**Kick-off: mobile painting robot for collision repair shops**

Body shops can't find enough painters, and most can't give up a booth to a fixed robot. We will build a mobile painting robot: an arm with a spray gun on a cart. One person pushes it into an ordinary spray booth. It finds the panel by itself, paints it and is wheeled out again.

**Volume and cost**
- 150 a year.
- Production cost at most €38,000 each; tooling at most €30,000 in all.

**Targets**
- Payload 10 kg at the tool face, which follows ISO 9409-1-50-4-M6.
- Tool face reaches 1,600 mm from the arm's upright axis, and works from sills at 300 mm to roof edges at 1,800 mm.
- Gun passes at up to 1 m/s.
- The cart turns and parks in the 900 mm aisle between car and booth wall, and is at most 1,100 mm long. Total mass at most 400 kg.
- It stands on the bare floor, with nothing bolted down. It must not tip in any pose, at full load or in an emergency stop.
- 1.5 litres of mixed paint on board.

**Surroundings**
- Solvent vapour and overspray: treat the booth as zone 1 under IEC 60079. The vision system must stay clean while we spray.
- Supply: 230 V, 16 A, mean draw 600 W; shop air at 6 bar.
- Nobody is in the booth during spraying. The booth's door, its fan and a stop button outside must all be able to stop the robot.
- Shops clean and repair it themselves: paint system, electrics and arm must be reachable with hand tools.

**Who makes it**
We are a medium-sized machine builder with machining, sheet metal, welding, coating and assembly under one roof. The usual suppliers are within reach: foundries, forges, moulders, extruders, printing bureaus, gear and bearing makers, and electronics assemblers.

The designer's answer:

### What 10 kg at full stretch asks

I choose 880 mm from shoulder to elbow and 800 mm from elbow to wrist. With 118 mm of wrist, the tool face reaches 1,798 mm. The payload alone puts 10 × 9.81 × 1.80 = 177 N m on the shoulder. With the links I estimate 430 N m there and 172 N m at the elbow.

The gun must point any way, so the arm has six axes. The forearm runs beside the upper arm, 139 mm off its centreline, which leaves 44 mm between the tubes. An elbow with both links in one plane would stop the fold where they meet. The offset one turns 330°, until the wrist meets the shoulder.

### Keeping the cart on its wheels

The arm stands on a column near the cart's front end, with its shoulder 1,251 mm up. In the middle of the cart it would be steadier, but it would lose 345 mm of reach past the front and split the cabinet.

The castors stand at ±305 and ±300 mm and trail 38 mm. At worst the cart tips on lines 267 mm out at the ends and 262 mm at the sides. Of 375 kg, about 345 kg does not swing out with the arm, and the ballast brings its centre to the cart's middle. The drives of axes 1 and 2 may give 250 N m beyond what the arm's weight asks.

| Case | Resists, N m | Against it, N m |
|---|---|---|
| Over the front | 345 × 9.81 × 0.267 = 904 | 430 + 250 + 31, as axis 1 stands 78 mm past the line: 711 |
| Over the side | 345 × 9.81 × 0.262 = 887 | 430 + 250 − 103 = 577 |
| Over the front, no ballast (59 kg less) | 904 − 59 × 9.81 × 0.502 = 613 | 711: tips |
| Over the side, cart 550 wide (25 kg less) | 320 × 9.81 × 0.187 = 587 | 607: tips |

The table holds for a level arm. If it is stopped while it leans about 60° from upright, it also pushes forward at shoulder height, and I estimate 780 N m over the front.

So the cart is 700 mm wide, with four 15 mm ballast plates under its rear half. Outriggers would save the ballast, but someone will forget to fold them out. The shoulder's peak of 841 N m can't be used freely. Past the torque limit, 1.5 m/s or 150 N at the tool, the safety relay stops the arm.

### Where sparks and heat may live

Flameproof motors need heavy cases. Each kilogram at the elbow costs the shoulder 8.6 N m, and its margin is 45 N m, so 5 kg would nearly use it up. I pressurise instead: clean air sweeps the arm, the electrics enclosure and the camera, each with a watched return. Mains enters the enclosure only after the purge. Live parts outside these rooms are Ex units or sit behind a barrier. A vortex cooler, run from shop air, cools the closed enclosure.

### One joint in three sizes

The power cores and the purge air must run through the joints. That rules out a gearmotor with a solid shaft and favours a frameless motor, a strain wave gear and a hollow shaft. One crossed roller bearing carries each output.

| Axes | Needs, N m | Lasting torque | Peak | Brake at output |
|---|---|---|---|---|
| 1, 2 | 430 | 25/27 × 4.3 × 160 × 0.75 = 478, taken as 475 | 841 | 4.5 × 160 = 720 |
| 3 | 172 | 14/17 × 2.4 × 120 × 0.75 = 178 | 459 | 3 × 120 = 360 |
| 4 to 6 | 26 plus a few for the links, load 150 mm off the face | 38 | 82 | 0.6 × 100 = 60 |

Axis 1 carries no weight torque on a level floor. It has the shoulder's size because its bearing takes the whole tilting moment: 680 N m over a 104 mm roller circle is 6.5 kN. The bearing maker must confirm that rating.

Each drive is a cartridge, built aside and slid into its housing from the rear. Links join by a spigot, a key pin and radial screws. At peak torque each of the shoulder's twelve M6 carries 841 / (12 × 0.063) = 1,110 N. A rubber band keeps paint out of the heads.

### Links, hoses and eyes

The upper arm is a 110 × 4 mm tube, the forearm 80 × 3 mm. Both see about 13 MPa in bending (430 N m / 34,100 mm³ and 172 N m / 13,500 mm³). At peak torque it is 25 and 34 MPa, against a yield of about 115 MPa beside a weld in 6061. The welds' fatigue life has to be worked out before release.

Paint and spray air run outside the arm in a 26 mm sleeve. They don't fit the wrist's 10.5 mm bore, and a leak there would put solvent among the electrics. Five holders guide the sleeve, with free loops at the base and elbow; at the wrist the hoses leave it and hang in a loop of their own.

A camera on the wrist would sit in the overspray. I put it on a post on the cart, behind a pane and a shutter that an air actuator closes.

### Materials and processes at 150 a year

The tooling limit decides the castings. Dies for three housing sizes and the forearm's elbow would overrun €30,000; sand patterns cost far less, but still need a quote.

| Pieces | Material | Process | What it asks of the shape |
|---|---|---|---|
| Joint housings, forearm elbow | A356 | sand cast, machined | walls of about 4 mm or more once machined, stock on seats |
| Gear and motor cases, caps, tool flange | 6061 | turned | round forms, short pilots |
| Output flanges | 7075 | turned, hard anodised | a hard track for the seal |
| Shafts | 42CrMo4 | turned, bearing seats ground | stepped seats |
| Arm tubes and their ends | 6061 | sawn, turned, welded | spigots milled after welding |
| Frame, ballast | S235 | laser cut or sawn; frame welded | one 50 × 5 mm tube for posts and rails, whose wall takes M5 |
| Cart skin | DC01, 1.5 and 2 mm | laser cut, bent or rolled, coated | edges broken in the flat |
| Scanner box | 5052 | laser cut, bent | open corners |
| Hose holders | PA12 | powder printed | no mould for 750 a year |
| Bands; cover gaskets | EPDM; NBR | cut from sleeve; laser cut | plain rings |

Motors, gears, bearings, brakes, encoders, gun, pot, camera, castors and switchgear are bought.

### Building it and getting back in

The frame is welded and coated first. Castors, skirts, ballast, electrics, air units, panels and the scanner's post follow, then the scanner. The arm goes on from the base outward. Each joint comes wired and plugs into the one before it. Then the caps are closed, and gun and hose clamps go on last.

For service, the enclosure's 400 × 500 mm cover comes out through a 416 × 512 mm hatch. The pot lifts off two pins and leaves by a side door. Four screws open a joint's cover, four more its cap.

### Check against the brief

| Target | Verdict |
|---|---|
| 10 kg | To be tested. The elbow has 1 to 3% in hand, and only with the load's weight at the tool face; further out it must be lighter at full reach. If the weighed forearm uses that up, the elbow's drive board must give more than its 14 A; the motor takes 17 A. The face is met: four M6 on a 50 mm circle, 31.5 mm pilot |
| Reach 1,600 mm | Met at shoulder height: 1,798 mm; missed at the sill, see below |
| 300 to 1,800 mm high | Both heights are reached, but only 1,526 mm out at the sill; 1,712 mm at the roof edge. Before release the column must be made 140 mm shorter than it still is in the model: √(1,798² − 811²) = 1,605 mm at the sill, and 1,661 mm at the roof edge. How arm and hoses then clear the cabinet has to be worked out. Poses near the cart to be tested |
| 1 m/s | To be tested. At 120°/s axis 1 alone gives it from 480 mm out; the torque limit slows the turn-rounds |
| 900 mm aisle | Parking met with the arm 8° off the cart's length: 844 mm, from a pedal turned outward to the hose sleeve's loop. The loop turns with the arm, so the arm must be parked there. Turning round missed: the cart's corners sweep 1,120 mm, so it must be turned outside the aisle. To turn inside, a cart 700 mm wide could be only about 600 mm long, and would tip. Question to the buyer: may it be turned before it goes in? |
| 1,100 mm long | Met for the cart: 938 mm over the air inlet, without its hose. As drawn, the gun hangs out past its front; a folded pose for wheeling has to be worked out |
| 400 kg | To be weighed. I estimate frame 173, ballast 59, skin 35, fittings and scanner 50, arm with hoses 58, together 375 kg. Whether one person can push that is to be measured, and the handle for it isn't in the model yet |
| No tipping | To be tested: 904 against about 780 N m in the worst pose |
| 1.5 litres | Met: 2 litre pot |
| Zone 1 | To be tested and certified |
| Clean vision | To be tested, as is finding the panel |
| 230 V, 600 W mean; 6 bar | To be tested |
| Stops from booth and outside | A station socket takes them; the outside button and the contacts on door and fan are still missing from the model. To be tested |
| Service with hand tools | Met: screws, a hatch and a keyed latch |
| €38,000 and €30,000 | Not costed; both sums need quotes before release. Sand castings, laser-cut sheet, printed holders and three joint sizes for six axes serve them |

Tipping is the weakest point. The drive limits aim at 900 N m of resistance, which takes 350 kg at the side line, and I count 345, so the ballast plates must be made 5 kg heavier. If weighing shows less, the mass limit leaves another 20 kg for ballast. The axis ranges also let the arm hit the cart, the scanner and itself, so the controller must keep it clear.

design.py (build123d, millimetres) builds the pieces and their assembly, and ends with product, the parts list, where each made piece names the folder of its shop programs. Its other words: bodies: what moves as one, the first standing still; joins: how the copies of a body hold; joints: a tree, each at 0 in the pose drawn; stops: copies that meet at the end of a range; couples: gears, screws, belts and cables; rolls: how it runs on the floor; cables: drawn only; order: each copy with the way it comes from, and how far; show: about six seconds of the product at work; along: threaded on before the wire is fixed; yearly: how many are made in a year; spec: the ratings, loads, sizes and flows of such a product; drives: what moves each axis; tools: tool points with their payload; unit: two parts of one bought reducer or screw; tolerances: datums, sizes and fits that matter, by piece. Part 1 of 5:

FILE: design.py
"""Mobile painting robot: a six-axis arm with a spray gun and a shuttered 3D scanner on a castered cart."""

import math
from types import SimpleNamespace

from build123d import *


# ---------------------------------------------------------------- arm
ARM_X, COLUMN_TOP = -345, 1010  # axis 1 on the cart
UPPER_ARM, FOREARM = 880, 800  # axis 2 to 3, axis 3 to 4
YAW, LEAN, FOLD, TURN = 8, 27, 24, 16
GAP = 1  # running gap between a housing and the next link
BAND = 1.5  # thickness of the bands over the socket screws
SLIP = 0.06  # play of pilots and spigots, off the shaft
FIT = 0.01  # play of the pilots that centre a strain wave set
PRESS = 0.008  # interference of a bearing's turning ring, the middle of k5; the standing ring has a slip fit
PIN_PRESS, PIN_PLAY = 0.02, 0.05  # a dowel's reamed hole lies this much under it in one piece, and over it in the other
STRETCH = 0.7  # a band's bore lies this much under its seat all round
SINK = 0.4  # countersunk heads lie this far under a round face
RISER_D, RISER_H, RISER_PCD, RISER_DOWEL = 176, 65, 140, 8
BASE_D, BASE_H, BASE_FLOOR, BASE_PCD, BASE_PILOT, BASE_PORT_Z = 160, 82, 12, 92, 70, 34
BASE_BORE, BASE_FLAT, BASE_DOWEL, BASE_DOWEL_R = 116, 74, 6, 62  # inside, the spot faces of gland and purge fitting, the dowel in the riser
BASE_TURN = 45  # the gland looks away from the free loop of the hose sleeve
COIL_R, COIL_Z = 38, (58, 42)  # spare turns of axis 1's lead in the base
UPPER_TUBE, UPPER_WALL, FORE_TUBE, FORE_WALL = 110, 4, 80, 3
ROOT_L, COLLAR_L, SLEEVE_L = 70, 14, 15  # taper at the shoulder, collars and pilots of the tube ends
ELBOW_AXIS, ELBOW_L, ELBOW_NECK, ELBOW_REACH, ELBOW_WALL = 62, 118, 84, 100, 6  # forearm elbow
TOOL_L, TOOL_FACE, TOOL_PCD, TOOL_PILOT, TOOL_DOWEL, RETURN_Z = 33, 63, 50, 31.5, 6, 21  # ISO 9409-1-50-4-M6
ADAPTER_T, ADAPTER_BOSS, ADAPTER_L, ADAPTER_FLAT, ADAPTER_HOLES = 8, 36, 52, 8, (26, 44)
GUN_REACH, GUN_DROP, GUN_TILT, GUN_W, GUN_HOLES, GUN_PLATE_T = 156, 8, 12, 44, 28, 6
GUN_DOWEL, GUN_DOWELS, GUN_SEAT, GUN_SLOT, GUN_SEAT_DEPTH = 4, 20, 4.02, 5.5, 7  # two at each end of the gun plate: one in a hole, one in a slot
CLIP_BORE, CLIP_W, CLIP_REACH = 16, 12, 29  # the clip for the gun's hoses
CLAMP_W, CLAMP_T, CLAMP_EAR, CLAMP_SPLIT, CLAMP_CROWN = 15, 6, 12, 1, 13
HOSE_D, HOLDER_W = 26, 22
UPPER_CLAMPS, FORE_CLAMPS, HOLDER_H = (205, 710), (165, 685), 31  # along the links; crown to the sleeve's middle

# Joints: shoulder (axes 1 and 2), elbow (3), wrist (4 to 6). z runs from the housing's front face to the cap.
JOINT_SIZES = dict(
    name=("Shoulder", "Elbow", "Wrist"),
    od=(154, 124, 86), body=(181, 151, 114), top=(214, 186, 138),  # housing across and long; length over the cap
    port=(93, 76, 58), neck=(146, 114, 80), blend=(6, 5, 3),  # side port: height of its axis, diameter, root radius
    face=(138, 110, 78), cover=(108, 88, 62),  # cap's face, and the cover sunk in it
    bore=(144, 114, 77), lip=(11, 10, 7), passage=(118, 91, 60), hatch=(50, 68, 42),  # inside the housing; opening under the cover
    socket=(126, 98, 66), depth=(20, 18, 15), rim=(100, 77, 51), disc=(6, 5, 3),  # spigot joint between links
    socket_m=(6, 5, 4), socket_n=(12, 8, 8), socket_l=(20, 16, 12), socket_z=(10, 8.5, 6), guide=(14.5, 12.5, 9.5),  # its radial screws, and the length that they pierce, from the mouth
    pin=(4, 4, 3), key_l=(12, 10, 8), out_pin_r=(39, 31, 19), out_pin_l=(12, 12, 10),  # dowels that clock a spigot and the output flange
    seal_d=(100, 76, 46), seal_od=(112, 88, 56), seal_w=(7, 6, 4),  # slim shaft seal, made to order
    ring_w=(22, 18, 12), ring_pitch=(104, 82, 52), roller=(10, 8, 5), ring_bore=(32, 26, 16),  # crossed roller bearing, made to order
    ring_m=(6, 5, 3), ring_pcd=(131, 103, 69), ring_n=(12, 12, 8), ring_l=(40, 30, 20),  # screws of its outer ring
    ring_step=(140, 110.5, 74), ring_pin_l=(40, 35, 24),  # its pilot for the gear case; the dowel that clocks the cartridge
    out_m=(10, 8, 5), out_pcd=(72, 56, 35), out_l=(35, 30, 20),  # class 12.9 screws of output flange and flexspline
    gear=(40, 32, 20), ratio=(160, 120, 100), pd=(101.6, 81.3, 50.8), cup=(34, 28, 21.5),  # strain wave set
    spline_od=(135, 110, 70), spline_w=(17, 14, 7.5), spline_pcd=(120, 100, 62), spline_l=(40, 30, 20),  # circular spline
    boss=(68, 55, 34), boss_t=(6, 5, 3), boss_pcd=(52, 42, 25), boss_l=(30, 25, 16), clamp_t=(4, 4, 2),  # flexspline boss
    wave_m=(4, 3, 2.5), wave_pcd=(48, 41, 28), wave_l=(25, 20, 12), wave_recess=(2, 2, 1.5),  # wave generator
    gear_bore=(105, 85, 53.5), web=(4, 3, 2.5), retainer=(111, 92, 57), register=(106, 80, 52),  # gear case, retainer and bearing plate
    case=(127, 97, 66), flange=(4, 4, 3.5), flange_l=(10, 10, 8), vent=(7, 6.5, 3.5), vent_w=(8, 8, 5),  # motor case, and the purge air's way through the motor
    stator=(115, 85, 56), stack=(25, 23, 14), heads=(6.5, 5.5, 4), air_gap=(87, 63, 40), rotor=(72, 51, 30),  # motor
    slots=(24, 18, 18), poles=(28, 20, 20),
    front=((60, 78, 10), (50, 65, 7), (35, 44, 5)),  # bearings 6812, 6810, 6707
    rear=((50, 65, 7), (40, 52, 7), (25, 32, 4)),  # bearings 6810, 6808, 6705
    pilot=((30, 37, 4), (25, 32, 4), (15, 21, 4)),  # bearings 6706, 6705, 6702
    rotor_bore=(34, 29, 18), hub_seat=(48, 38, 23), hub_flats=(45, 35.5, 21.5), code_seat=(44, 35, 21), cable_bore=(23, 19, 10.5),  # shafts
    plate_t=(11, 11, 7), small_m=(3, 3, 2.5), plate_l=(16, 16, 10), lead_hole=(7, 5.5, 3.5),  # end plate
    brake=(92, 68, 46), brake_h=(18, 15, 11), brake_pcd=(82, 60, 40), brake_m=(4, 3, 2.5), brake_l=(25, 20, 16),
    motor_ring=(52, 52, 32), output_ring=(46, 46, 28), reader=(70, 70, 47), reader_bore=(34, 34, 18),  # encoders
    board=(98, 98, 68), board_t=(2.4, 2.4, 1.6), board_bore=(26, 26, 12), board_pcd=(60, 60, 40), board_turn=(30, 30, 60), notch=((22, 38), (22, 38), (16, 26)),
    cap_wall=(4.5, 4.5, 3.5), cap_l=(10, 10, 8),  # cap's spigot and screws
    core=(3.4, 3.4, 2.2), phase=(2.8, 2.2, 1.5), pole=(10.4, 10.4, 5),  # FEP cores: bus 4 and 1.5 mm2, motor 2.5, 1.5 and 0.75 mm2; pitch of the motor's terminals
    coupling=((16, 26, 9), (16, 26, 9), (11, 18, 6.5)), coupling_span=(24, 24, 17), coupling_z=(122, 102, 72), coupling_l=(8, 8, 6),  # bus coupling
    grip=((6, 13, 13), (6, 13, 13), (5, 9, 10.5)), grip_bore=(7.5, 7.5, 5), grip_h=(8, 8, 7), grip_l=(6, 6, 5),  # cable grip on the board
)
SPACERS, READER_T, WAVE_SPRING, COVER_T, LINER_WALL, CODE_RING = (5, 8), 1.6, 0.8, 3, 0.75, 4
PILOT_L, REGISTER_L, STOP, SPOT_FACE = 3, 2, 1.5, 0.6  # pilots of the cartridge and of the motor case; lip behind the front bearing; seats of the bus coupling
HUB_PLAY, HUB_FLOAT = 0.04, 0.25  # a brake disc slides on its shaft's two flats, and floats this far either way
CAP_SPIGOT, RELIEF, RELIEF_L = 14, 1.2, 7  # a bore is wider where the O-ring of a cap or a spigot passes the screw holes
LEAD_IN = RELIEF / 2 / math.tan(math.radians(30))  # the cone that squeezes a spigot's O-ring
PRY_D, PRY_DEPTH, PRY_H = 16, 2.5, 1.5  # two notches under the cap's rim, for a screwdriver
POST_D, PAD_T = 16, 1  # heat post between a shoulder's board and its cap, and the pad that its screw clamps
GAP_PAD_T, GAP_PAD_SQUEEZE = 4, 1  # the soft pad under the cap takes up the 0.5 either way by which the lengths from lip to post stray
GASKET_T, CORD, GROOVE_W, SQUEEZE = 1, 1.5, 2, 0.2  # flat gaskets and O-rings, and the share by which both are squeezed
# Terminals, plugs and fittings on the two drive boards, by the board's diameter: x and y
PLUGS = {98: dict(plus=(-19, -35.5), feed=(0.5, -41.5), minus=(12, -39), shaft=(28, -27), port=(28, -20), motor=(0, 32), brake=(34, 23), encoder=(31, 1), grip=(0, -19), post=(-26, 28)),
         68: dict(bus=(-8, -21), shaft=(-19.5, -15.5), port=(-21, -8), motor=(-3, 20.5), brake=(21, 15), encoder=(21, 0), grip=(12, 0))}
# Each size: the motor's N m with its amperes and its rpm at 48 V; the drive board's lasting amperes, and the N m that they give through a gear of 75 %
# (the size 40 set bears 586 on average); the reducer's peak N m; the brake's N m; the grams of the bought pieces
RATINGS = {"Shoulder": dict(motor=4.3, winding=27, rpm=3300, amps=25, rated=475, peak=841, brake=4.5, grams=(920, 367, 850, 340, 510, 1150, 950, 560, 90)),
           "Elbow": dict(motor=2.4, winding=17, rpm=3700, amps=14, rated=178, peak=459, brake=3, grams=(460, 191, 445, 178, 267, 590, 480, 250, 45)),
           "Wrist": dict(motor=0.55, winding=5, rpm=4800, amps=5, rated=38, peak=82, brake=0.6, grams=(140, 58, 95, 40, 60, 210, 150, 80, 15))}


def joint_size(k):
    """One column of the table, with the heights of the stack from lip to board."""
    j = SimpleNamespace(**{key: row[k] for key, row in JOINT_SIZES.items()})
    j.reach = j.od / 2 + 1 + j.depth  # joint axis to the side port's face
    j.band_wall = BAND + STRETCH
    j.boss_z = j.lip + j.ring_w
    j.spline_z = j.boss_z + j.cup
    j.case_z = j.spline_z + j.spline_w
    j.front_z = j.case_z + j.web
    j.lip_z = j.front_z + j.front[2] + STOP
    j.motor_z = j.lip_z - REGISTER_L
    j.stack_z = j.lip_z + 1 + j.heads
    j.plate_z = j.stack_z + j.stack + j.heads + 1.5
    j.rear_z = j.plate_z + 0.5
    j.brake_z = j.plate_z + j.plate_t
    j.back_z = j.brake_z + j.brake_h
    j.reader_z = j.back_z + SPACERS[0]
    j.hub_z, j.code_z = j.brake_z + 0.5, j.reader_z - 0.5 - CODE_RING  # the rotor shaft's steps for the brake disc and for the encoder ring
    j.output_z = j.reader_z + READER_T + 0.5
    j.board_z = j.reader_z + READER_T + SPACERS[1]
    j.parts_z = j.board_z + j.board_t
    j.pilot_z = j.case_z - j.wave_recess - j.pilot[2]
    j.cover_z = j.top - COVER_T
    j.gasket_z = j.cover_z - (1 - SQUEEZE) * GASKET_T
    j.roof_z = j.gasket_z - 4
    j.nose = j.socket - RELIEF  # the socket's bore behind its screws, where the O-ring seals
    j.groove_z = -j.guide - 1.5 - GROOVE_W  # on a spigot, from its socket's mouth
    j.key_z = -j.pin / 2 - 1.5
    j.liner_z = -GAP - j.disc - 1
    return j


SHOULDER, ELBOW, WRIST = map(joint_size, range(3))
UPPER_TUBE_L = UPPER_ARM - SHOULDER.reach - ELBOW.reach - ROOT_L - COLLAR_L
FORE_TUBE_L = FOREARM - ELBOW_REACH - WRIST.reach - COLLAR_L
POST_L = SHOULDER.roof_z - SHOULDER.parts_z - (1 - SQUEEZE) * PAD_T - (GAP_PAD_T - GAP_PAD_SQUEEZE)

# ---------------------------------------------------------------- cart
CART_L, CORNER, SKIN = 900, 25, 1.5
EDGE_BREAK = 0.3  # sheet that is too large to tumble is deburred in the flat, on a brushing machine that breaks its cut edges so far
CART_W = 700
BODY_Z, DECK_Z, TOP_Z, STEP_X, SEAM = 190, 560, 900, -10, 1  # white body: bottom, deck, top, front of the upper box
LID_EDGE, DECK_RELIEF = CORNER, 30  # lid and deck are rolled to the body's corners; degrees of the deck's front roll that make way for the column
CHASSIS_T, TUBE, TUBE_WALL, TUBE_R = 15, 50, 5, 7.5  # frame; the wall takes an M5 thread
FRAME_Z, FRAME_Y = BODY_Z + CHASSIS_T, CART_W / 2 - SKIN
CHASSIS, CHASSIS_R, CHASSIS_EDGE, DRAIN_D = (CART_L - 8, 2 * FRAME_Y - 1), CORNER - 2, 0.5, 20  # its outline, the chamfer of its cut edges, the hole under the column
END_X, MID_X, POST_Y = CART_L / 2 - CORNER - TUBE / 2, STEP_X + CORNER + TUBE / 2, FRAME_Y - TUBE / 2
ROW = TUBE / 4  # panel screws lie this far from a post's middle
LOW_ROWS, HINGE_ROWS, HIGH_ROWS = (265, 470), (265, 305, 430, 470), (595, 845)  # heights of the panel screws
AIR_ROWS = (245, 450)
SHORT_TOP, TALL_TOP = DECK_Z - LID_EDGE - 1, TOP_Z - LID_EDGE - 2
CROSS_L, SILL_L, BEARER_L = 2 * POST_Y - TUBE, MID_X + END_X - TUBE, END_X - MID_X + TUBE
BEARER_Z, BEARER_YS = TOP_Z - SKIN - TUBE, (TUBE - POST_Y, -65, POST_Y - TUBE)  # the middle one takes the blow on the stop button
LID_SCREW_X, DECK_SCREW_Y = 150, 260
COLUMN, COLUMN_WALL, COLUMN_R, TOP_PLATE_T = 180, 6, 14, 20
DECK_RAILS = (ARM_X + COLUMN / 2 + TUBE / 2, -70)
LUG, LUG_Y, LUG_HOLE = (36, 40), -50, 23  # on the top plate's edge, for the holder where the hose sleeve's free loop begins
GUSSET_L, GUSSET_W, GUSSET_H, GUSSET_SLOPE, GUSSET_T, STRAP_T, STRAP_R = 135, 120, 268, 30, 6, 3, 6
CASTOR_X, CASTOR_Y, CASTOR_D, CASTOR_W, CASTOR_H, CASTOR_TRAIL = 305, 300, 125, 37, 155, 38
CASTOR_PLATE, CASTOR_HOLES, FORK_W, FORK_T = (100, 85), (80, 60), 43, 2.5
SKIRT_L, SKIRT_W, SKIRT_Z, SKIRT_T, SKIRT_LIP = 880, 690, 35, 2, 26
SKIRT_CORNER = 2  # radius of the blank's lower corners, which a shoe meets
ARCH_W, ARCH_Z, ARCH_R = 204, 172, 60
TOE_W, TOE_Y, TOE_Z = 110, 260, 178  # openings in both ends of the skirt, for a shoe on a pedal
BALLAST, BALLAST_T, BALLAST_N, BALLAST_X, BALLAST_SCREWS = (340, 370), 15, 4, 235, (200, 280)
POT_AT, POT_D, POT_H, POT_FOOT = (-215, 240), 130, 215, 168
POT_PIN, POT_PIN_SHANK, POT_PIN_H, POT_PIN_R, POT_PIN_ANGLES = 12, 8, 18, 75, (30, 140)  # two cones lead the pot in, and take it one way only
CONDUIT_AT = (-370, 170)  # where the hose sleeve leaves the deck
CONTROLS = dict(stop=(228, -20), lamp=(300, -20), beacon=(395, -160), reset=(410, -20))
INLETS = dict(air=(-266, 250), mains=(266, 250), station=(266, 330), release=(266, 600), isolator=(266, 700))  # y and z on the rear panel, beside the hatch
HATCH, HATCH_LAP = (416, 512), 24  # opening in the rear panel, which lets the enclosure's cover through
EXHAUST_AT, EXHAUST_D = (150, -215), 50  # hole in the chassis for the cooler's air
ARM_GLAND = (-30, 857)  # y and z on the upper box's front
RATING_PLATE, RATING_T, RATING_AT = (115, 50), 1, (338, 220)
HINGE_SCREW, HINGE_T, LATCH_AT, LATCH_SCREWS, DOOR_PLAY = 38, 3.5, (-30, 450), 36, 1  # service door
CLINCH_HOLE, PLATE_T, AIR_Z = 5.4, 2, (215, 480)  # mounting plates
# The pressurised enclosure that holds all that can spark or get hot: width, height and depth. It stands on two tubes and faces the rear hatch
BOX, BOX_WALL, BOX_RIM, BOX_RIM_T, BOX_COVER_T, BOX_GASKET_T = (400, 500, 200), 1.5, 16, 8, 2, 3
BOX_X, BOX_AT, BOX_FEET = 195, (0, FRAME_Z + TUBE + BOX[1] / 2), (432, 150)  # its back; y and z of its middle; the screws of its lugs
STAND_OFF, ELECTRICS_PLATE, ELECTRICS_SCREWS = 10, (350, 450), (330, 430)
# Glands in its top: y, distance from its back, and cable; the purge air's outlet lies under the far corner
BOX_GLANDS = dict(valves=(150, 135, 6), regulator=(120, 135, 5), stop=(15, 135, 5), lamp=(-15, 135, 4), arm=(-48, 135, 11), dump=(-78, 135, 5), purge=(-108, 135, 8), mains=(-145, 135, 9),
                  station=(165, 168, 7), release=(130, 168, 4), camera=(90, 168, 7), reset=(-15, 168, 4), beacon=(-120, 168, 4))
BOX_OUTLET, GLAND_H = (120, 150), 22
# The cooler blows in at the top, by relay and breaker; its air leaves at the bottom of the other side, past the braking resistor. Heights from the middle
COOLER_Z, COOLER_OUT, COOLER_L, COOLER_INLET, VENT_Z = 190, 45, 220, 70, -190
WALL_STUDS, COVER_STUD = ((-140, 120), (-140, 80)), (-120, -200)  # earth studs: height and depth on the near wall, inside and outside; the place on the cover
RAIL_L, RAIL_AT, RAIL_SCREWS = 345, (0, 668), 290  # EN 60715 rail 35 x 7.5
# Units screwed to the mounting plates: place, size, screw spacing
EARTH_BAR, EARTH_WAYS, EARTH_PITCH = ((86, 14, 12), (100, 0)), 10, 8
ELECTRICS = {"Drive supply": ((0, 545), (300, 110, 62), (316, 80)), "Motion controller": ((65, 405), (180, 130, 60), (196, 100)),
             "Mains filter": ((-115, 410), (60, 90, 45), (76, 0)), "Braking resistor": ((0, 305), (215, 40, 30), (231, 0)), "Earth bar": ((-115, 347), *EARTH_BAR)}
AIR_UNITS = {"Filter regulator": ((130, 345), (60, 170, 60), (76, 0)), "Valve island": ((-10, 380), (110, 70, 55), (126, 0)),
             "Dump valve": ((-10, 250), (90, 50, 70), (106, 0)), "Spray air regulator": ((235, 400), (60, 90, 60), (76, 0)),
             "Purge unit": ((-190, 325), (180, 180, 90), (196, 140)), "Earth bar": ((-10, 305), *EARTH_BAR)}
REAR_UNITS = {"Earth bar": ((235, 300), *EARTH_BAR)}  # on the air plate's back
PORTS = {"Drive supply": 5, "Motion controller": 8, "Valve island": 6, "Purge unit": 9}  # the other units have four
# The barrier keeps 50 from the other modules, as IEC 60079-14 asks
RAIL_UNITS = {"Safety barrier": ((163,), 18, 108), "Terminal block": ((76,), 54, 80), "Safety relay": ((26,), 45, 112),
              "Contactor": ((-20, -66), 45, 88), "Control supply": ((-110,), 40, 110), "Circuit breaker": ((-150,), 36, 72)}
# Earth studs, welded to the inside: place, and the way that each points
EARTH_STUDS = {"Chassis": ((45, -20, FRAME_Z), (0, 0, 1)), "Rear panel": ((CART_L / 2 - SKIN, 266, 470), (-1, 0, 0)),
               "Front panel": ((SKIN - CART_L / 2, -170, 400), (1, 0, 0)), "Upper front panel": ((STEP_X + SKIN, -60, 720), (1, 0, 0)),
               "Side panel": ((-150, -FRAME_Y, 400), (0, 1, 0)), "Upper side panel": ((220, -FRAME_Y, 835), (0, 1, 0)),
               "Service panel": ((220, FRAME_Y, 400), (0, -1, 0)), "Door": ((-330, FRAME_Y, 370), (0, -1, 0)), "Rear hatch": ((CART_L / 2, 150, 620), (-1, 0, 0)),
               "Lid": ((120, 170, TOP_Z - SKIN), (0, 0, -1)), "Deck": ((-150, -200, DECK_Z - SKIN), (0, 0, -1))}

# ---------------------------------------------------------------- scanner
MAST_AT, MAST_D, MAST_WALL, MAST_TOP = (306, 60), 70, 3, 1388
SHELF_W, SHELF_T, FOOT, FOOT_HOLES = 92, 10, (120, 88), (100, 64)
MAST_Z = BEARER_Z + SHELF_T
HEAD_T, HEAD_HOLES, HEAD_BORE = 8, 44, 22
BUSH_BORE, BUSH_RIM, BUSH_RIM_T = 18, 27, 1.5  # keeps cable and tubes off the head's edge
YOKE_W, YOKE_L, YOKE_T, PIVOT_H, CRADLE_H = 116, 70, 4, 56, 32
SCANNER, SCANNER_T, SCANNER_YAW, SCANNER_TILT = (270, 165, 85), 2, -16, 35
SCANNER_OFFSET = (16, 25)  # the box's middle from the pivot
CRADLE_HOLES, CAMERA = (56, 40), (240, 110, 60)
CAMERA_Y, WINDOW, WINDOW_Z, PANE, HOOD_SCREWS, HOOD_SCREW_Z = -15, (224, 44), -8, (244, 60, 3), 110, 15
ACTUATOR, ACTUATOR_HOLES, TABLE_D, TABLE_HOLES = (44, 62, 42), (28, 44), 30, 18
SHUTTER_AT, SHUTTER_GAP = (14, -58, 23), 1.5  # the actuator's table from the top's middle
# Glands in the tray's floor, under the camera's angled plug and the two fittings of its purge air: x, and the size of what stands over each
SCANNER_GLANDS, SCANNER_GLAND_Y, CAMERA_PLUG_Z = dict(plug=(-70, 16), feed=(-105, 12), outlet=(105, 12)), 60, 40

PITCH = {2.5: 0.45, 3: 0.5, 4: 0.7, 5: 0.8, 6: 1, 8: 1.25, 10: 1.5}
CLEAR = {2.5: 2.9, 3: 3.4, 4: 4.5, 5: 5.5, 6: 6.6, 8: 9, 10: 11}
HEAD = {2.5: 4.5, 3: 5.5, 4: 7, 5: 8.5, 6: 10, 8: 13, 10: 16}
COUNTERBORE = {3: 6.2, 5: 9.5, 6: 11, 8: 14.5}
UP = (Align.CENTER, Align.CENTER, Align.MIN)
DOWN = (Align.CENTER, Align.CENTER, Align.MAX)
FLIP = Rot(180, 0, 0)


# ================================================================ sketches, holes and patterns
def half_section(*corners):
    """Half the section of a round piece from (diameter, z, edge): an edge over 0 is a chamfer, under 0 a radius."""
    with BuildSketch(Plane.XZ) as section:
        with BuildLine():
            Polyline(*[(c[0] / 2, c[1]) for c in corners], close=True)
        make_face()
        for d, z, edge in (c for c in corners if len(c) == 3):
            corner = section.vertices().sort_by_distance((d / 2, z, 0))[0]
            chamfer(corner, edge) if edge > 0 else fillet(corner, -edge)
    return section.sketch


def ring_section(bore, od, z0, z1, edge=0.5):
    return half_section((bore, z0, edge), (od, z0, edge), (od, z1, edge), (bore, z1, edge))


def folded(plane, t, r, *points):
    """Section of sheet: points follow its outside and turn left, r is the inside radius."""
    with BuildSketch(plane) as section:
        with BuildLine():
            FilletPolyline(*points, radius=r + t)
            offset(amount=t, side=Side.LEFT)
        make_face()
    return section.sketch


def cut_edges(sheet, t):
    """Where a sheet's two faces meet its cut sides; round holes, which screws and fittings cover, are left out."""
    sides = [f for f in sheet.faces() if 2 * f.area < t * sum(e.length for e in f.edges())]
    rims = {e for f in sides for e in f.edges() if not e.is_closed}
    return [e for f in sheet.faces() if f not in sides for e in f.edges() if e in rims]


def tube_section(size, wall, r):
    with BuildSketch() as section:
        RectangleRounded(size, size, r)
        RectangleRounded(size - 2 * wall, size - 2 * wall, r - wall, mode=Mode.SUBTRACT)
    return section.sketch


def cutter(*steps):
    """The room of a hole below z = 0, from (diameter, depth) down its wall."""
    with BuildPart() as room:
        revolve(half_section((0, 1), (steps[0][0], 1), *[(d, -z) for d, z in steps[1:]]), Axis.Z)
    return room.part


def plain(d, depth):
    return cutter((d, 0), (d, depth), (0, depth))


def blind(d, depth):
    return cutter((d, 0), (d, depth), (0, depth + 0.18 * d))


def tapped(m, depth):
    core, drilled = m - PITCH[m], depth + 2 * PITCH[m]
    return cutter((m, 0), (m, depth), (core, depth), (core, drilled), (0, drilled + 0.18 * core))


def counterbored(m, depth, sunk=None):
    sunk = sunk or m + 0.5
    return cutter((COUNTERBORE[m], 0), (COUNTERBORE[m], sunk), (CLEAR[m], sunk), (CLEAR[m], depth), (0, depth))


def countersunk(m, depth, sunk=0.0):
    d = 2.24 * m + 2 * sunk
    return cutter((d + 2, 0), (CLEAR[m], (d - CLEAR[m]) / 2), (CLEAR[m], depth), (0, depth))


def holes(room, places):
    """Sinks that hole at each place; a place's +z points out of the metal."""
    with Locations(*places):
        add(room, mode=Mode.SUBTRACT)


def circle_of(pcd, n, z, start=0.0, below=False):
    return [Rot(0, 0, start + 360 * k / n) * Pos(pcd / 2, 0, z) * (FLIP if below else Pos()) for k in range(n)]


def round_of(d, n, z):
    """Places round a cylinder, pointing outward, half a step off x."""
    return [Rot(0, 0, 360 * (k + 0.5) / n) * Pos(d / 2, 0, z) * Rot(0, 90, 0) for k in range(n)]


def grid_of(span, z=0.0, at=(0, 0), below=False):
    xs, ys = ([-s / 2, s / 2] if s else [0] for s in span)
    return [Pos(at[0] + x, at[1] + y, z) * (FLIP if below else Pos()) for x in xs for y in ys]


def facing(way, *points):
    turn = {"+x": Rot(0, 90, 0), "-x": Rot(0, -90, 0), "+y": Rot(-90, 0, 0), "-y": Rot(90, 0, 0), "+z": Pos(), "-z": FLIP}[way]
    return [Pos(*p) * turn for p in points]


def o_ring_groove(bore, z):
    """Corners of the groove, upward from z, in a spigot for that bore."""
    floor = bore - 2 * (1 - SQUEEZE) * CORD
    return (bore - SLIP, z), (floor, z), (floor, z + GROOVE_W), (bore - SLIP, z + GROOVE_W)


def socket_wall(j, z=0.0):
    """Corners of a socket's bore from its mouth at z inward."""
    return (j.socket, z - j.guide), (j.nose, z - j.guide - LEAD_IN), (j.nose, z - j.depth)


def spigot_nose(j, end, z=0.0, stock=0.0):
    """Corners of a spigot from its end to its full diameter; z is its socket's mouth. The O-ring lies inboard of the screws."""
    nose, step = j.nose - SLIP + 2 * stock, z - j.guide + 0.5 - stock
    groove = () if stock else o_ring_groove(j.nose, z + j.groove_z)
    return (nose, end, 0.6 + stock), *groove, (nose, step), (j.socket - SLIP + 2 * stock, step)


def socket_screws(j, d):
    return round_of(d, j.socket_n, -j.socket_z)


def side_port(j):
    """The socket in a housing's neck: z = 0 on its face, +z outward."""
    return Pos(j.reach, 0, j.port) * Rot(0, 90, 0)


def spigot_key(j):
    """The dowel in a spigot, which goes home only where this meets the slot in the socket's mouth."""
    return facing("+x", ((j.socket - SLIP) / 2, 0, j.key_z))[0]


def key_slot(j):
    """Width and depth of that slot, which lies under the band."""
    return j.pin + 2 * PIN_PLAY, j.pin / 2 + 0.5 - j.key_z


def ring_screws(j, z):
    return circle_of(j.ring_pcd, j.ring_n, z, below=True)[1:]


def ring_pin(j, z):
    """Takes the place of the ring screw under the side port."""
    return circle_of(j.ring_pcd, 1, z, below=True)


def output_pin(j, z, below=False):
    return circle_of(2 * j.out_pin_r, 1, z, below=below)


def spline_screws(j, z):
    return circle_of(j.spline_pcd, j.ring_n, z, 180 / j.ring_n)


def motor_screws(j, z):
    return circle_of((j.case + j.bore) / 2, 4, z, 360 / j.ring_n)


def output_screws(j, z):
    return circle_of(j.out_pcd, 8, z, 22.5, below=True)


def boss_screws(j, z):
    return circle_of(j.boss_pcd, 8, z)


def wave_screws(j, z):
    return circle_of(j.wave_pcd, 4, z, below=True)


def plate_screws(j, z):
    return circle_of((j.stator + j.case) / 2, 4, z, 45)


def brake_screws(j, z):
    return circle_of(j.brake_pcd, 3, z, j.board_turn + 60)


def board_screws(j, z):
    return circle_of(j.board_pcd, 3, z, j.board_turn)


def on_board(j, name, z=0.0):
    """The place of a fitting on the drive board; its +x looks away from the axis."""
    x, y = PLUGS[j.board][name]
    return Pos(x, y, z) * Rot(0, 0, math.degrees(math.atan2(y, x)))


def fitting_screws(j, z):
    return [on_board(j, name, z) for name in ("grip", "post") if name in PLUGS[j.board]]


def coupling_at(j):
    """On the motor case, behind the side port; the next link's plug comes from +y."""
    return facing("+x", (j.case / 2 - SPOT_FACE, 0, j.coupling_z))[0]


def coupling_screws(j, z):
    return grid_of((j.coupling_span, 0), z)


def set_screw_at(d):
    """In an encoder ring, with its tip on a shaft of that diameter."""
    return facing("-x", (-d / 2 - 4, 0, CODE_RING / 2))[0]


def cap_screws(j, d):
    return round_of(d, 4, j.body - 4.5)


def cover_screws(j, z):
    return circle_of(j.cover - 11, 4, z, 45)


def lead_radius(j):
    return (j.brake + j.stator) / 4 - 0.3


def abutment(bearing, outer=False):
    """Diameter of a shoulder that bears on one ring only."""
    d, od, _ = bearing
    return od - round(0.6 * (od - d)) / 2 if outer else d + round(0.6 * (od - d)) / 2


# ================================================================ joints: made pieces
def housing_body(j, front=0.0, rear=0.0, neck=0.0):
    """Barrel and neck, blended; the three figures lengthen it at its machined ends."""
    with BuildPart() as body:
        revolve(half_section((0, -front), (j.od, -front), (j.od, j.body + rear), (0, j.body + rear)), Axis.Z)
        with Locations(Pos(0, 0, j.port) * Rot(0, 90, 0)):
            Cylinder(j.neck / 2, j.reach + neck, align=UP)
        fillet([e for e in body.edges() if e.geom_type == GeomType.BSPLINE], j.blend)
    return body.part


def socket_room(j):
    """What the machine takes from a socket's end: its bore, and the seat of the band."""
    with BuildPart() as room:
        revolve(half_section((0, 1), (j.socket + 3.6, 1), (j.socket, -0.8), *socket_wall(j), (0, -j.depth)), Axis.Z)
        revolve(half_section((j.neck - 2 * BAND, 1), (j.neck + 20, 1), (j.neck + 20, -j.depth), (j.neck - 2 * BAND, -j.depth)), Axis.Z)
    return room.part


def socket_holes(j, socket=Pos()):
    holes(countersunk(j.socket_m, (j.neck - j.socket) / 2, SINK), [socket * p for p in socket_screws(j, j.neck - 2 * BAND)])
    width, depth = key_slot(j)
    holes(Box(j.neck / 2, width, 2 * depth, align=(Align.MIN, Align.CENTER, Align.CENTER), mode=Mode.PRIVATE), [socket])


def make_housing(j):
    with BuildPart() as housing:
        add(housing_body(j))
        chamfer(housing.faces().sort_by(Axis.Z)[0].edges(), 1.5)
        # seal seat, and the bore of the cartridge
        revolve(half_section((0, -1), (j.seal_od + 3.2, -1), (j.seal_od, 0.6), (j.seal_od, j.lip), (j.bore, j.lip),
                             (j.bore, j.body - RELIEF_L - 2), (j.bore + RELIEF, j.body - RELIEF_L), (j.bore + RELIEF, j.body - 0.5), (j.bore + RELIEF + 3, j.body + 1),
                             (0, j.body + 1)), Axis.Z, mode=Mode.SUBTRACT)
        with Locations(side_port(j)):
            Cylinder(j.passage / 2, j.reach, align=DOWN, mode=Mode.SUBTRACT)
            add(socket_room(j), mode=Mode.SUBTRACT)
        socket_holes(j, side_port(j))
        holes(counterbored(j.ring_m, j.lip + 1), ring_screws(j, 0))
        holes(plain(j.ring_m - PIN_PRESS, j.lip + 1), ring_pin(j, 0))
        holes(countersunk(j.small_m, (j.od - j.bore) / 2 + 1, SINK), cap_screws(j, j.od))
    return housing.part


def spline_seat(j):
    """The bearing plate's thickness under the heads of the circular spline's screws."""
    return j.motor_z - j.case_z - j.ring_m - 0.3


def make_gear_case(j):
    """Centres the circular spline on the output bearing, and stands free of the housing; z = 0 on the bearing."""
    od, front, rear = j.bore - 0.2, j.ring_step + FIT, j.spline_od + FIT
    with BuildPart() as case:
        revolve(half_section((j.gear_bore, 0, 0.3), (front, 0), (front, -PILOT_L, 0.4), (od, -PILOT_L, 0.4), (od, j.cup + PILOT_L, 0.4), (rear, j.cup + PILOT_L, 0.4),
                             (rear, j.cup), (j.gear_bore, j.cup, 0.3)), Axis.Z)
        holes(tapped(j.ring_m, j.spline_l - j.spline_w - spline_seat(j) + 1.5), spline_screws(j, j.cup))
        holes(tapped(j.ring_m, j.ring_l - j.ring_w - j.lip + j.ring_m + 2), ring_screws(j, 0))
        holes(blind(j.ring_m + PIN_PLAY, j.ring_pin_l - j.ring_w - j.lip + 1), ring_pin(j, 0))
    return case.part


def make_bearing_plate(j):
    """Carries the front bearing against a lip. It brings rotor and wave generator into a gear that is already in mesh; z = 0 on the circular spline."""
    od, pilot, seat, register, lip = j.bore - 0.2, j.spline_od + FIT, j.front[1] + FIT, j.register - FIT, abutment(j.front, outer=True)
    bearing, face, end = j.web + j.front[2], j.motor_z - j.case_z, j.lip_z - j.case_z
    with BuildPart() as plate:
        revolve(half_section((pilot, -PILOT_L, 0.4), (od, -PILOT_L, 0.4), (od, face, 0.3), (register, face), (register, end, 0.4), (lip, end, 0.3), (lip, bearing), (seat, bearing),
                             (seat, j.web, 0.4), (j.retainer, j.web), (j.retainer, 0, 0.3), (pilot, 0)), Axis.Z)
        holes(counterbored(j.ring_m, face + 1, face - spline_seat(j)), spline_screws(j, face))
        holes(tapped(j.small_m, j.flange_l - j.flange + 0.7), motor_screws(j, face))
    return plate.part


def vent_depth(j):
    """Of the two slots across the motor case's front, which open the room round the windings."""
    return j.stack_z - j.motor_z + 1


def make_motor_case(j):
    """Carries the stator and the bus coupling; z = 0 on the bearing plate."""
    od, seat, stack, end = j.bore - 0.2, j.stator + 0.05, j.stack_z - j.motor_z, j.plate_z - j.motor_z + PILOT_L
    with BuildPart() as case:
        revolve(half_section((j.register, 0, 0.4), (od, 0, 0.3), (od, j.flange, 0.3), (j.case, j.flange), (j.case, end, 0.3), (seat, end, 0.5),
                             (seat, stack), (j.stator - 3, stack), (j.stator - 3, REGISTER_L), (j.register, REGISTER_L)), Axis.Z)
        Box(j.vent_w, j.bore, vent_depth(j), align=UP, mode=Mode.SUBTRACT)
        holes(plain(CLEAR[j.small_m], j.flange), motor_screws(j, j.flange))
        holes(tapped(j.small_m, j.plate_l - j.plate_t + 4.5), plate_screws(j, end))
        spot, wall = COUNTERBORE[3] + 0.8, (j.case - j.stator) / 2 + 0.5
        holes(cutter((spot, 0), (spot, SPOT_FACE), (j.small_m, SPOT_FACE), (j.small_m, wall), (0, wall)), [Pos(0, 0, -j.motor_z) * coupling_at(j) * p for p in coupling_screws(j, SPOT_FACE)])
    return case.part


def make_retainer(j):
    """Shut in between circular spline and bearing plate, it holds the front bearing, and so the rotor, against the wave generator's thrust."""
    bore, od = abutment(j.front, outer=True), j.retainer - SLIP
    with BuildPart() as retainer:
        revolve(half_section((j.gear_bore, 0), (od, 0, 0.3), (od, j.web), (bore, j.web), (bore, 1, 0.3), (j.gear_bore, 1)), Axis.Z)
    return retainer.part


def make_end_plate(j):
    """Closes the motor; holds the rear bearing on its wave spring, and the brake."""
    seat, lip, pilot = 0.5 + j.rear[2] + WAVE_SPRING, abutment(j.rear, outer=True), j.stator + 0.05 - FIT
    with BuildPart() as plate:
        revolve(half_section((j.rear[1] + 0.02, 0, 0.4), (pilot, 0, 0.5), (pilot, PILOT_L), (j.case, PILOT_L, 0.3), (j.case, j.plate_t, 0.3),
                             (lip, j.plate_t, 0.3), (lip, seat), (j.rear[1] + 0.02, seat)), Axis.Z)
        holes(plain(CLEAR[j.small_m], j.plate_t - 3), plate_screws(j, j.plate_t))
        holes(plain(j.brake_m, j.plate_t), brake_screws(j, j.plate_t))
        lead, *vents = circle_of(2 * lead_radius(j), 4, j.plate_t, 20)
        holes(plain(j.lead_hole, j.plate_t), [lead])
        holes(plain(j.vent, j.plate_t), vents)  # IEC 60079-2 asks for 6.3 or more where the room holds over 20 cm3
    return plate.part


def make_rotor_shaft(j):
    """From the wave generator, at z = 0, through motor and brake to the motor's encoder ring. Two flats drive the brake disc."""
    z0 = j.case_z - j.wave_recess
    front, rotor, rear = j.front_z + j.front[2] - z0, j.stack_z - 2 - z0, j.rear_z - z0
    collar, hub, end = max(j.rotor + 5, abutment(j.front) + 1), j.hub_z - z0, j.code_z + CODE_RING - z0
    with BuildPart() as shaft:
        revolve(half_section((j.rotor_bore, 0, 0.3), (j.front[0] + PRESS, 0, 0.6), (j.front[0] + PRESS, front), (abutment(j.front), front), (abutment(j.front), front + STOP + 0.5),
                             (collar, front + STOP + 0.5), (collar, rotor), (j.rotor - 0.03, rotor), (j.rotor - 0.03, rotor + j.stack + 4, 0.5),
                             (abutment(j.rear), rotor + j.stack + 4), (abutment(j.rear), rear), (j.rear[0] + PRESS, rear), (j.rear[0] + PRESS, hub, 0.3),
                             (j.hub_seat - HUB_PLAY, hub), (j.hub_seat - HUB_PLAY, end - CODE_RING, 0.3), (j.code_seat - 0.03, end - CODE_RING),
                             (j.code_seat - 0.03, end, 0.4), (j.rotor_bore, end, 0.3)), Axis.Z)
        with Locations((0, 0, hub)), PolarLocations((j.hub_flats - HUB_PLAY) / 2, 2):
            Box(j.hub_seat, j.hub_seat, end - hub, align=(Align.MIN, Align.CENTER, Align.MIN), mode=Mode.SUBTRACT)
        holes(tapped(j.wave_m, j.wave_l - j.spline_w + j.wave_recess + 1.5), wave_screws(j, 0))
    return shaft.part


def make_hollow_shaft(j):
    """Clamps the flexspline's boss, at z = 0, guides the cable and carries the output's encoder ring."""
    z0, d = j.boss_z + j.boss_t, j.pilot[0]
    nose, journal, seat = -j.boss_t - j.ring_w / 3, j.pilot_z + j.pilot[2] - z0, j.output_z - z0
    with BuildPart() as shaft:
        revolve(half_section((j.cable_bore, nose, 0.8), (j.ring_bore - FIT, nose, 0.5), (j.ring_bore - FIT, 0), (j.boss, 0, 0.3), (j.boss, j.clamp_t, 0.3),
                             (d - 0.01, j.clamp_t), (d - 0.01, journal + 1), (d - 0.5, journal + 2), (d - 0.5, seat), (d - 1.53, seat),
                             (d - 1.53, seat + CODE_RING + 0.5, 0.3), (j.cable_bore, seat + CODE_RING + 0.5, 0.5)), Axis.Z)
        holes(plain(CLEAR[j.out_m], j.clamp_t), boss_screws(j, j.clamp_t))
    return shaft.part


def spigot_holes(j, z=0.0):
    holes(plain(j.socket_m, (j.socket - j.rim) / 2 + 0.5), [Pos(0, 0, z) * p for p in socket_screws(j, j.socket)])
    holes(blind(j.pin - PIN_PRESS, j.key_l / 2 + 0.5), [Pos(0, 0, z) * spigot_key(j)])


def make_output_flange(j):
    """Hub on the bearing's inner ring, track of the seal, and the spigot for the next link."""
    od, end, floor, bore = j.socket - SLIP, -GAP - j.depth, -GAP - j.disc, j.cable_bore + 1
    with BuildPart() as flange:
        revolve(half_section((j.rim, end, 0.5), *spigot_nose(j, end, -GAP), (od, -GAP, 0.3), (j.seal_d, -GAP), (j.seal_d, j.lip, 1),
                             (j.ring_bore - SLIP, j.lip), (j.ring_bore - SLIP, j.lip + 3, 0.4), (bore, j.lip + 3, 0.4), (bore, floor, 1), (j.rim, floor)), Axis.Z)
        holes(plain(CLEAR[j.out_m], j.lip - floor), output_screws(j, floor))
        holes(blind(j.pin - PIN_PRESS, j.out_pin_l / 2), output_pin(j, j.lip))
        spigot_holes(j, -GAP)
    return flange.part


def pry_notches(j):
    return circle_of(j.od + PRY_D - 2 * PRY_DEPTH, 2, 0, 90)


def make_cap(j):
    """The green cap; z = 0 on the housing's rear face."""
    h, d, inside = j.top - j.body, j.bore - SLIP, j.bore - 2 * j.cap_wall
    seat, roof = j.gasket_z - j.body, j.roof_z - j.body
    with BuildPart() as cap:
        revolve(half_section((inside, -CAP_SPIGOT, 0.3), (d, -CAP_SPIGOT, 0.8), *o_ring_groove(j.bore, 2 - CAP_SPIGOT), (d, -RELIEF_L - 0.5), (d + RELIEF, 0.2 - RELIEF_L),
                             (d + RELIEF, 0), (j.od, 0, 0.3), (j.od, 3), (j.face, h, -j.blend), (j.cover + 0.6, h, 0.3), (j.cover + 0.6, seat), (j.hatch, seat),
                             (j.hatch, roof), (min(j.face - 6, inside - 2), roof), (inside, 3)), Axis.Z)
        holes(plain(j.small_m, j.cap_wall + RELIEF), [Pos(0, 0, -j.body) * p for p in cap_screws(j, j.bore + RELIEF)])
        holes(plain(3, 4.5), cover_screws(j, seat))
        with Locations(*pry_notches(j)):
            Cylinder(PRY_D / 2, PRY_H, align=UP, mode=Mode.SUBTRACT)
    return cap.part


def make_heat_post(drilled=True):
    """Leads the heat of a shoulder's bridge from the board's planes to the cap's roof."""
    with BuildPart() as post:
        revolve(half_section((0, 0), (POST_D, 0, 0.3), (POST_D, POST_L, 0.3), (0, POST_L)), Axis.Z)
        if drilled:
            holes(tapped(3, 7), facing("-z", (0, 0, 0)))
    return post.part


def make_gap_pad():
    with BuildPart() as pad:
        Cylinder(POST_D / 2, GAP_PAD_T, align=UP)
    return pad.part


def make_cover(j):
    with BuildPart() as cover:
        Cylinder(j.cover / 2, COVER_T, align=UP)
        holes(countersunk(3, COVER_T), cover_screws(j, COVER_T))
    return cover.part


def make_gasket(j):
    with BuildPart() as gasket:
        Cylinder(j.cover / 2, GASKET_T, align=UP)
        Hole(j.cover / 2 - 10)
        holes(plain(CLEAR[3], GASKET_T), cover_screws(j, GASKET_T))
    return gasket.part


def make_band(j):
    with BuildPart() as band:
        Cylinder(j.neck / 2, j.depth - 0.6, align=UP)
        Hole(j.neck / 2 - j.band_wall)
    return band.part


def make_drive_board(j):
    width, floor = j.notch
    with BuildPart() as board:
        with BuildSketch():
            Circle(j.board / 2)
            Circle(j.board_bore / 2, mode=Mode.SUBTRACT)
            with Locations((floor, 0)):  # way for the bus cores and the motor's leads
                RectangleRounded(j.board / 2, width, 2, align=(Align.MIN, Align.CENTER), mode=Mode.SUBTRACT)
        extrude(amount=j.board_t)
        holes(plain(j.small_m + 0.2, j.board_t), board_screws(j, j.board_t) + fitting_screws(j, j.board_t))
    return board.part


# ================================================================ joints: bought pieces
def make_outer_ring(j):
    p, h, c, step = j.ring_pitch + 0.5, 0.7 * j.roller, j.ring_w / 2, j.ring_w - PILOT_L - 0.2
    with BuildPart() as ring:
        revolve(half_section((p, 0), (j.bore - SLIP, 0, 0.8), (j.bore - SLIP, step), (j.ring_step, step), (j.ring_step, j.ring_w, 0.3), (p, j.ring_w),
                             (p, c + h), (p + 2 * h, c), (p, c - h)), Axis.Z)
        holes(plain(CLEAR[j.ring_m], j.ring_w), ring_screws(j, 0) + ring_pin(j, 0))
    return ring.part


def make_inner_ring(j):
    """The screw holes stay 2.5 or more under the raceway's root."""
    p, h, c = j.ring_pitch, 0.7 * j.roller, j.ring_w / 2
    with BuildPart() as ring:
        revolve(half_section((j.ring_bore, 0, 0.6), (p - 0.5, 0), (p - 0.5, c - h), (p + 0.3, c - h), (p + 0.3 + 2 * h, c), (p + 0.3, c + h), (p - 0.5, c + h),
                             (p - 0.5, j.ring_w), (j.ring_bore, j.ring_w, 0.6)), Axis.Z)
        holes(plain(j.out_m, j.ring_w), output_screws(j, 0) + boss_screws(j, j.ring_w))
        holes(blind(j.pin + PIN_PLAY, j.out_pin_l / 2 + 0.5), output_pin(j, 0, below=True))
    return ring.part


def make_circular_spline(j):
    with BuildPart() as spline:
        revolve(ring_section(j.pd + 0.2, j.spline_od, 0, j.spline_w, 0.6), Axis.Z)
        holes(plain(CLEAR[j.ring_m], j.spline_w), spline_screws(j, j.spline_w))
    return spline.part


def make_flexspline(j):
    d, t, top = j.pd - 0.4, 0.012 * j.pd, j.cup + j.spline_w
    with BuildPart() as cup:
        revolve(half_section((j.ring_bore, 0), (j.boss, 0), (j.boss, 1), (d - t, 1, -2 * t), (d - t, j.cup - 1), (d, j.cup), (d, top), (d - 3 * t, top),
                             (d - 3 * t, 1 + t, -t), (j.boss, 1 + t), (j.boss, j.boss_t), (j.ring_bore, j.boss_t, 0.6)), Axis.Z)
        holes(plain(CLEAR[j.out_m], j.boss_t), boss_screws(j, j.boss_t))
    return cup.part


def make_wave_generator(j):
    d, floor, race, ball = 0.964 * j.pd - 0.8, j.spline_w - j.wave_recess, 0.83 * j.pd, 0.06 * j.pd
    hub, bore = j.spline_w + j.web - 0.15, j.front[0] + PRESS + FIT  # the hub shuts the front bearing's inner ring in
    with BuildPart() as cam:
        revolve(half_section((j.pilot[1] - 2, 0), (d, 0, 0.5), (d, j.spline_w - 0.3), (race + ball, j.spline_w - 0.3), (race + ball, j.spline_w / 2), (race - ball, j.spline_w / 2),
                             (race - ball, j.spline_w), (abutment(j.front), j.spline_w), (abutment(j.front), hub), (bore, hub, 0.3), (bore, floor), (j.pilot[1] - PRESS, floor),
                             (j.pilot[1] - PRESS, floor - j.pilot[2]), (j.pilot[1] - 2, floor - j.pilot[2])), Axis.Z)
        holes(plain(CLEAR[j.wave_m], floor), wave_screws(j, 0))
    return cam.part


def make_ball_ring(bearing, outer):
    d, od, w = bearing
    pitch, ball = (d + od) / 2, (od - d) / 4
    near, far, way = (pitch + 0.7 * ball, od, 0.1) if outer else (pitch - 0.7 * ball, d, 0)
    with BuildPart() as ring:
        revolve(half_section((far, 0, 0.35), (near, 0), (near, w / 2 - ball / 2), (pitch + ball + way, w / 2), (near, w / 2 + ball / 2), (near, w), (far, w, 0.35)), Axis.Z)
    return ring.part


def make_plain_ring(bore, od, height, edge=0.3):
    with BuildPart() as ring:
        revolve(ring_section(bore, od, 0, height, edge), Axis.Z)
    return ring.part

def make_wave_spring(j):
    """Fills its room behind the rear bearing's outer ring; free, its waves stand 2 high"""
    return make_plain_ring(abutment(j.rear, outer=True), j.rear[1] - 0.8, WAVE_SPRING, 0.1)


def make_code_ring(bore, od):
    """An encoder's magnetic ring on its hub, with the thread of its set screw."""
    with BuildPart() as ring:
        revolve(ring_section(bore, od, 0, CODE_RING, 0.3), Axis.Z)
        holes(plain(2.5, (od - bore) / 2 + 0.5), code_ring_thread(od))
    return ring.part


def code_ring_thread(od):
    return facing("-x", (-od / 2, 0, CODE_RING / 2))


def make_motor_ring(j):
    return make_code_ring(j.code_seat, j.motor_ring)


def make_output_ring(j):
    return make_code_ring(j.pilot[0] - 1.5, j.output_ring)


def make_stator(j):
    out, inside = j.stator - 4.5, j.air_gap + 2.5
    with BuildPart() as stator:
        revolve(half_section((j.air_gap, 0), (inside, 0), (inside, -j.heads, 1.2), (out, -j.heads, 1.2), (out, 0), (j.stator, 0, 0.4), (j.stator, j.stack), (out, j.stack),
                             (out, j.stack + j.heads, 1.2), (inside, j.stack + j.heads, 1.2), (inside, j.stack), (j.air_gap, j.stack)), Axis.Z)
        with PolarLocations(j.air_gap / 2, j.slots):  # slot mouths
            Box(2, 1.2, j.stack, align=UP, mode=Mode.SUBTRACT)
    return stator.part


def make_rotor(j):
    with BuildPart() as rotor:
        revolve(ring_section(j.rotor, j.air_gap - 1.2, 0, j.stack + 4), Axis.Z)
        with PolarLocations(j.air_gap / 2, j.poles):  # between the magnets
            Box(6, 0.6, j.stack + 4, align=UP, mode=Mode.SUBTRACT)
    return rotor.part


def make_brake_body(j):
    """Friction plate, armature and coil."""
    room, bore = j.brake_pcd - 2 * j.brake_m - 0.5, j.hub_seat + 4.5
    with BuildPart() as body:
        revolve(half_section((bore, 0), (j.brake, 0, 0.4), (j.brake, j.brake_h, 0.8), (bore, j.brake_h), (bore, 5.2), (room, 5.2), (room, 1.8), (bore, 1.8)), Axis.Z)
        holes(plain(CLEAR[j.brake_m], j.brake_h), brake_screws(j, j.brake_h))
        holes(plain(j.small_m, 10), board_screws(j, j.brake_h))
    return body.part


def make_brake_disc(j):
    """Its hub slides on the rotor shaft's flats, between the shaft's shoulder and the encoder ring."""
    disc, hub = j.brake_pcd - 2 * j.brake_m - 1.5, j.hub_seat + 3.5
    front, rear = j.hub_z + HUB_FLOAT - j.brake_z, j.code_z - HUB_FLOAT - j.brake_z
    with BuildPart() as rotor:
        revolve(half_section((0, front), (hub, front), (hub, 2), (disc, 2), (disc, 5), (hub, 5), (hub, rear), (0, rear)), Axis.Z)
        with BuildSketch():
            Circle(j.hub_seat / 2)
            Rectangle(j.hub_flats, j.hub_seat + 1, mode=Mode.INTERSECT)
        extrude(amount=rear, mode=Mode.SUBTRACT)
        chamfer(rotor.faces().sort_by(Axis.Z)[0].inner_wires()[0].edges(), 0.4)
    return rotor.part


def make_reader(j):
    with BuildPart() as reader:
        Cylinder(j.reader / 2, READER_T, align=UP)
        Hole(j.reader_bore / 2)
        holes(plain(j.small_m + 0.2, READER_T), board_screws(j, READER_T))
        with Locations((j.reader / 2 - 3.5, 0, READER_T)):  # socket of the flat cable
            Box(5, 9, 2, align=UP)
    return reader.part


def make_shaft_seal(j):
    d, od, w = j.seal_d, j.seal_od, j.seal_w
    with BuildPart() as seal:
        revolve(half_section((d + 2, 0), (od, 0, 0.4), (od, w, 0.4), (od - 2.4, w), (od - 2.4, 1.2), (d + 4, 1.2), (d + 4, w - 0.5), (d + 1.5, w - 0.5), (d, 0.7 * w)), Axis.Z)
    return seal.part


def make_coupling(j):
    """The keyed socket on its two feet, with the latched plug in it"""
    (w, length, h), foot = j.coupling, j.coupling_l / 2
    with BuildPart() as coupling:
        with Locations((0, 0, SPOT_FACE + 0.2)):
            Box(w, length, h - SPOT_FACE - 0.2, align=UP)
            Box(j.coupling_span, 2 * j.small_m, foot - SPOT_FACE - 0.2, align=UP)
        with Locations(*coupling_screws(j, 0)):
            Cylinder(j.small_m, foot, align=UP)
        with Locations((0, length / 4, h)):  # latch
            Box(w / 3, length / 3, 1, align=UP)
        holes(plain(CLEAR[j.small_m], foot), coupling_screws(j, foot))
    return coupling.part


def make_cable_grip(j):
    """Holds the cores where they leave the hollow shaft, so that their twist ends short of the terminals."""
    with BuildPart() as grip:
        Box(*j.grip, align=UP)
        chamfer(grip.edges().filter_by(Axis.X).group_by(Axis.Z)[-1], 2)
        holes(plain(j.grip_bore, j.grip[0]), facing("+x", (j.grip[0] / 2, 0, j.grip_h)))
        holes(plain(j.small_m, 4), facing("-z", (0, 0, 0)))
    return grip.part


def make_liner(j):
    """Keeps the twisting cores off the shaft, the flange and the board's edge."""
    return make_round_tube(j.cable_bore - 0.1, LINER_WALL, j.parts_z - j.liner_z)


def make_o_ring(bore):
    """Lies on its groove's floor, and stands into that bore by its squeeze."""
    with BuildPart() as ring:
        with BuildSketch(Plane.XZ):
            with Locations((bore / 2 - (1 - SQUEEZE) * CORD + CORD / 2, 0)):
                Circle(CORD / 2)
        revolve(axis=Axis.Z)
    return ring.part


# ================================================================ links and tool
def riser_screws(z):
    return circle_of(RISER_PCD, 8, z, 22.5)


def riser_dowels(z, below=False):
    return circle_of(RISER_PCD, 2, z, below=below)


def base_dowel(z, turn=0, below=False):
    return circle_of(2 * BASE_DOWEL_R, 1, z, 180 + turn, below)


def make_riser():
    with BuildPart() as riser:
        revolve(half_section((BASE_PILOT, 0, 1), (RISER_D, 0, 1), (RISER_D, 12, 1), (RISER_D - 8, 12), (RISER_D - 8, RISER_H - 14), (RISER_D, RISER_H - 14, 1),
                             (RISER_D, RISER_H, 1), (BASE_PILOT, RISER_H, 0.8)), Axis.Z)
        holes(counterbored(8, RISER_H + 1, RISER_H - 25), riser_screws(RISER_H))
        holes(tapped(8, 21), circle_of(BASE_PCD, 8, RISER_H))
        holes(blind(RISER_DOWEL + PIN_PLAY, 13), riser_dowels(0, below=True))
        holes(blind(BASE_DOWEL - PIN_PRESS, 8), base_dowel(RISER_H, BASE_TURN))
    return riser.part


def base_ports():
    """Cable gland and purge fitting."""
    return facing("+x", (BASE_FLAT, 0, BASE_PORT_Z)) + facing("+y", (0, BASE_FLAT, BASE_PORT_Z))


BASE_COUPLING = Pos(0, 0, BASE_FLOOR) * Rot(0, 0, 90)  # where the arm's cable ends


def make_base():
    j, seat = SHOULDER, BASE_H - SHOULDER.depth
    with BuildPart() as base:
        revolve(half_section((0, -3), (BASE_PILOT - SLIP, -3, 0.5), (BASE_PILOT - SLIP, 0), (BASE_D, 0, 0.5), (BASE_D, 6), (j.od, 12), (j.od, seat - 6), (j.neck, seat),
                             (j.neck - 2 * BAND, seat), (j.neck - 2 * BAND, BASE_H), (j.socket, BASE_H, 0.8), *socket_wall(j, BASE_H), (BASE_BORE, seat),
                             (BASE_BORE, BASE_FLOOR), (0, BASE_FLOOR)), Axis.Z)
        holes(plain(CLEAR[8], BASE_FLOOR + 1), circle_of(BASE_PCD, 8, BASE_FLOOR))
        holes(blind(BASE_DOWEL + PIN_PLAY, 7), base_dowel(0, below=True))
        holes(tapped(3, 6), [BASE_COUPLING * p for p in coupling_screws(j, 0)])
        socket_holes(j, Pos(0, 0, BASE_H))
        for place, face, thread in zip(base_ports(), (30, 18), (20, 10)):
            with Locations(place):
                Cylinder(face / 2, 10, align=UP, mode=Mode.SUBTRACT)
            holes(plain(thread, 20), [place])
    return base.part


def tube_end_section(j, tube, wall, length, stock=0.0):
    """Spigot for a housing's socket below z = 0, a collar that tapers to the tube, and a pilot in the tube. Until it is welded, spigot and shoulder keep stock."""
    od, pilot = j.socket - SLIP + 2 * stock, tube - 2 * wall - 0.5
    bore = min(j.rim, pilot - 8)
    inside = [(bore, length + SLEEVE_L, 0.5), (bore, length), (j.rim, 6)] if bore < j.rim else [(j.rim, length + SLEEVE_L, 0.5)]
    taper = [(j.neck, 4), (tube, length - 4)] if j.neck > tube else []
    return half_section((j.rim, 0.3 - j.depth, 0.5), *spigot_nose(j, 0.3 - j.depth, stock=stock), (od, -stock), (j.neck, -stock, 0.4 + stock), *taper,
                        (tube, length), (pilot, length), (pilot, length + SLEEVE_L, 1), *inside)


def make_tube_end(j, tube, wall, length):
    with BuildPart() as end:
        revolve(tube_end_section(j, tube, wall, length), Axis.Z)
        spigot_holes(j)
    return end.part


UPPER_ARM_ROOT, UPPER_ARM_END, FOREARM_END = (SHOULDER, UPPER_TUBE, UPPER_WALL, ROOT_L), (ELBOW, UPPER_TUBE, UPPER_WALL, COLLAR_L), (WRIST, FORE_TUBE, FORE_WALL, COLLAR_L)


def make_upper_arm_root():
    return make_tube_end(*UPPER_ARM_ROOT)


def make_upper_arm_end():
    return make_tube_end(*UPPER_ARM_END)


def make_forearm_end():
    return make_tube_end(*FOREARM_END)


def make_round_tube(d, wall, length):
    with BuildPart() as tube:
        Cylinder(d / 2, length, align=UP)
        Hole(d / 2 - wall)
    return tube.part


ELBOW_NECK_AT = Pos(0, 0, -ELBOW_AXIS) * Rot(0, 90, 0)
ELBOW_BORE = FORE_TUBE - 2 * FORE_WALL - 10


def elbow_body(face=0.0, neck=0.0):
    """Cup and neck, blended; the figures lengthen it at its two machined ends."""
    with BuildPart() as body:
        revolve(half_section((0, face), (ELBOW.neck, face), (ELBOW.neck, -ELBOW_L, -9), (0, -ELBOW_L - 3)), Axis.Z)
        with Locations(ELBOW_NECK_AT):
            Cylinder(ELBOW_NECK / 2, ELBOW_REACH + SLEEVE_L + neck, align=UP)
        fillet([e for e in body.edges() if e.geom_type == GeomType.BSPLINE], 3)
    return body.part


def elbow_room(face=1.0, neck=1.0):
    """The cored hollow."""
    inside, floor = ELBOW.neck - 2 * ELBOW_WALL, ELBOW_WALL - ELBOW_L
    with BuildPart() as room:
        revolve(half_section((0, face), (ELBOW.passage, face), (ELBOW.passage, -ELBOW.depth - 3), (inside, -ELBOW.depth - 9), (inside, floor, -5), (0, floor - 3)), Axis.Z)
        with Locations(ELBOW_NECK_AT):
            Cylinder(ELBOW_BORE / 2, ELBOW_REACH + SLEEVE_L + neck, align=UP)
    return room.part
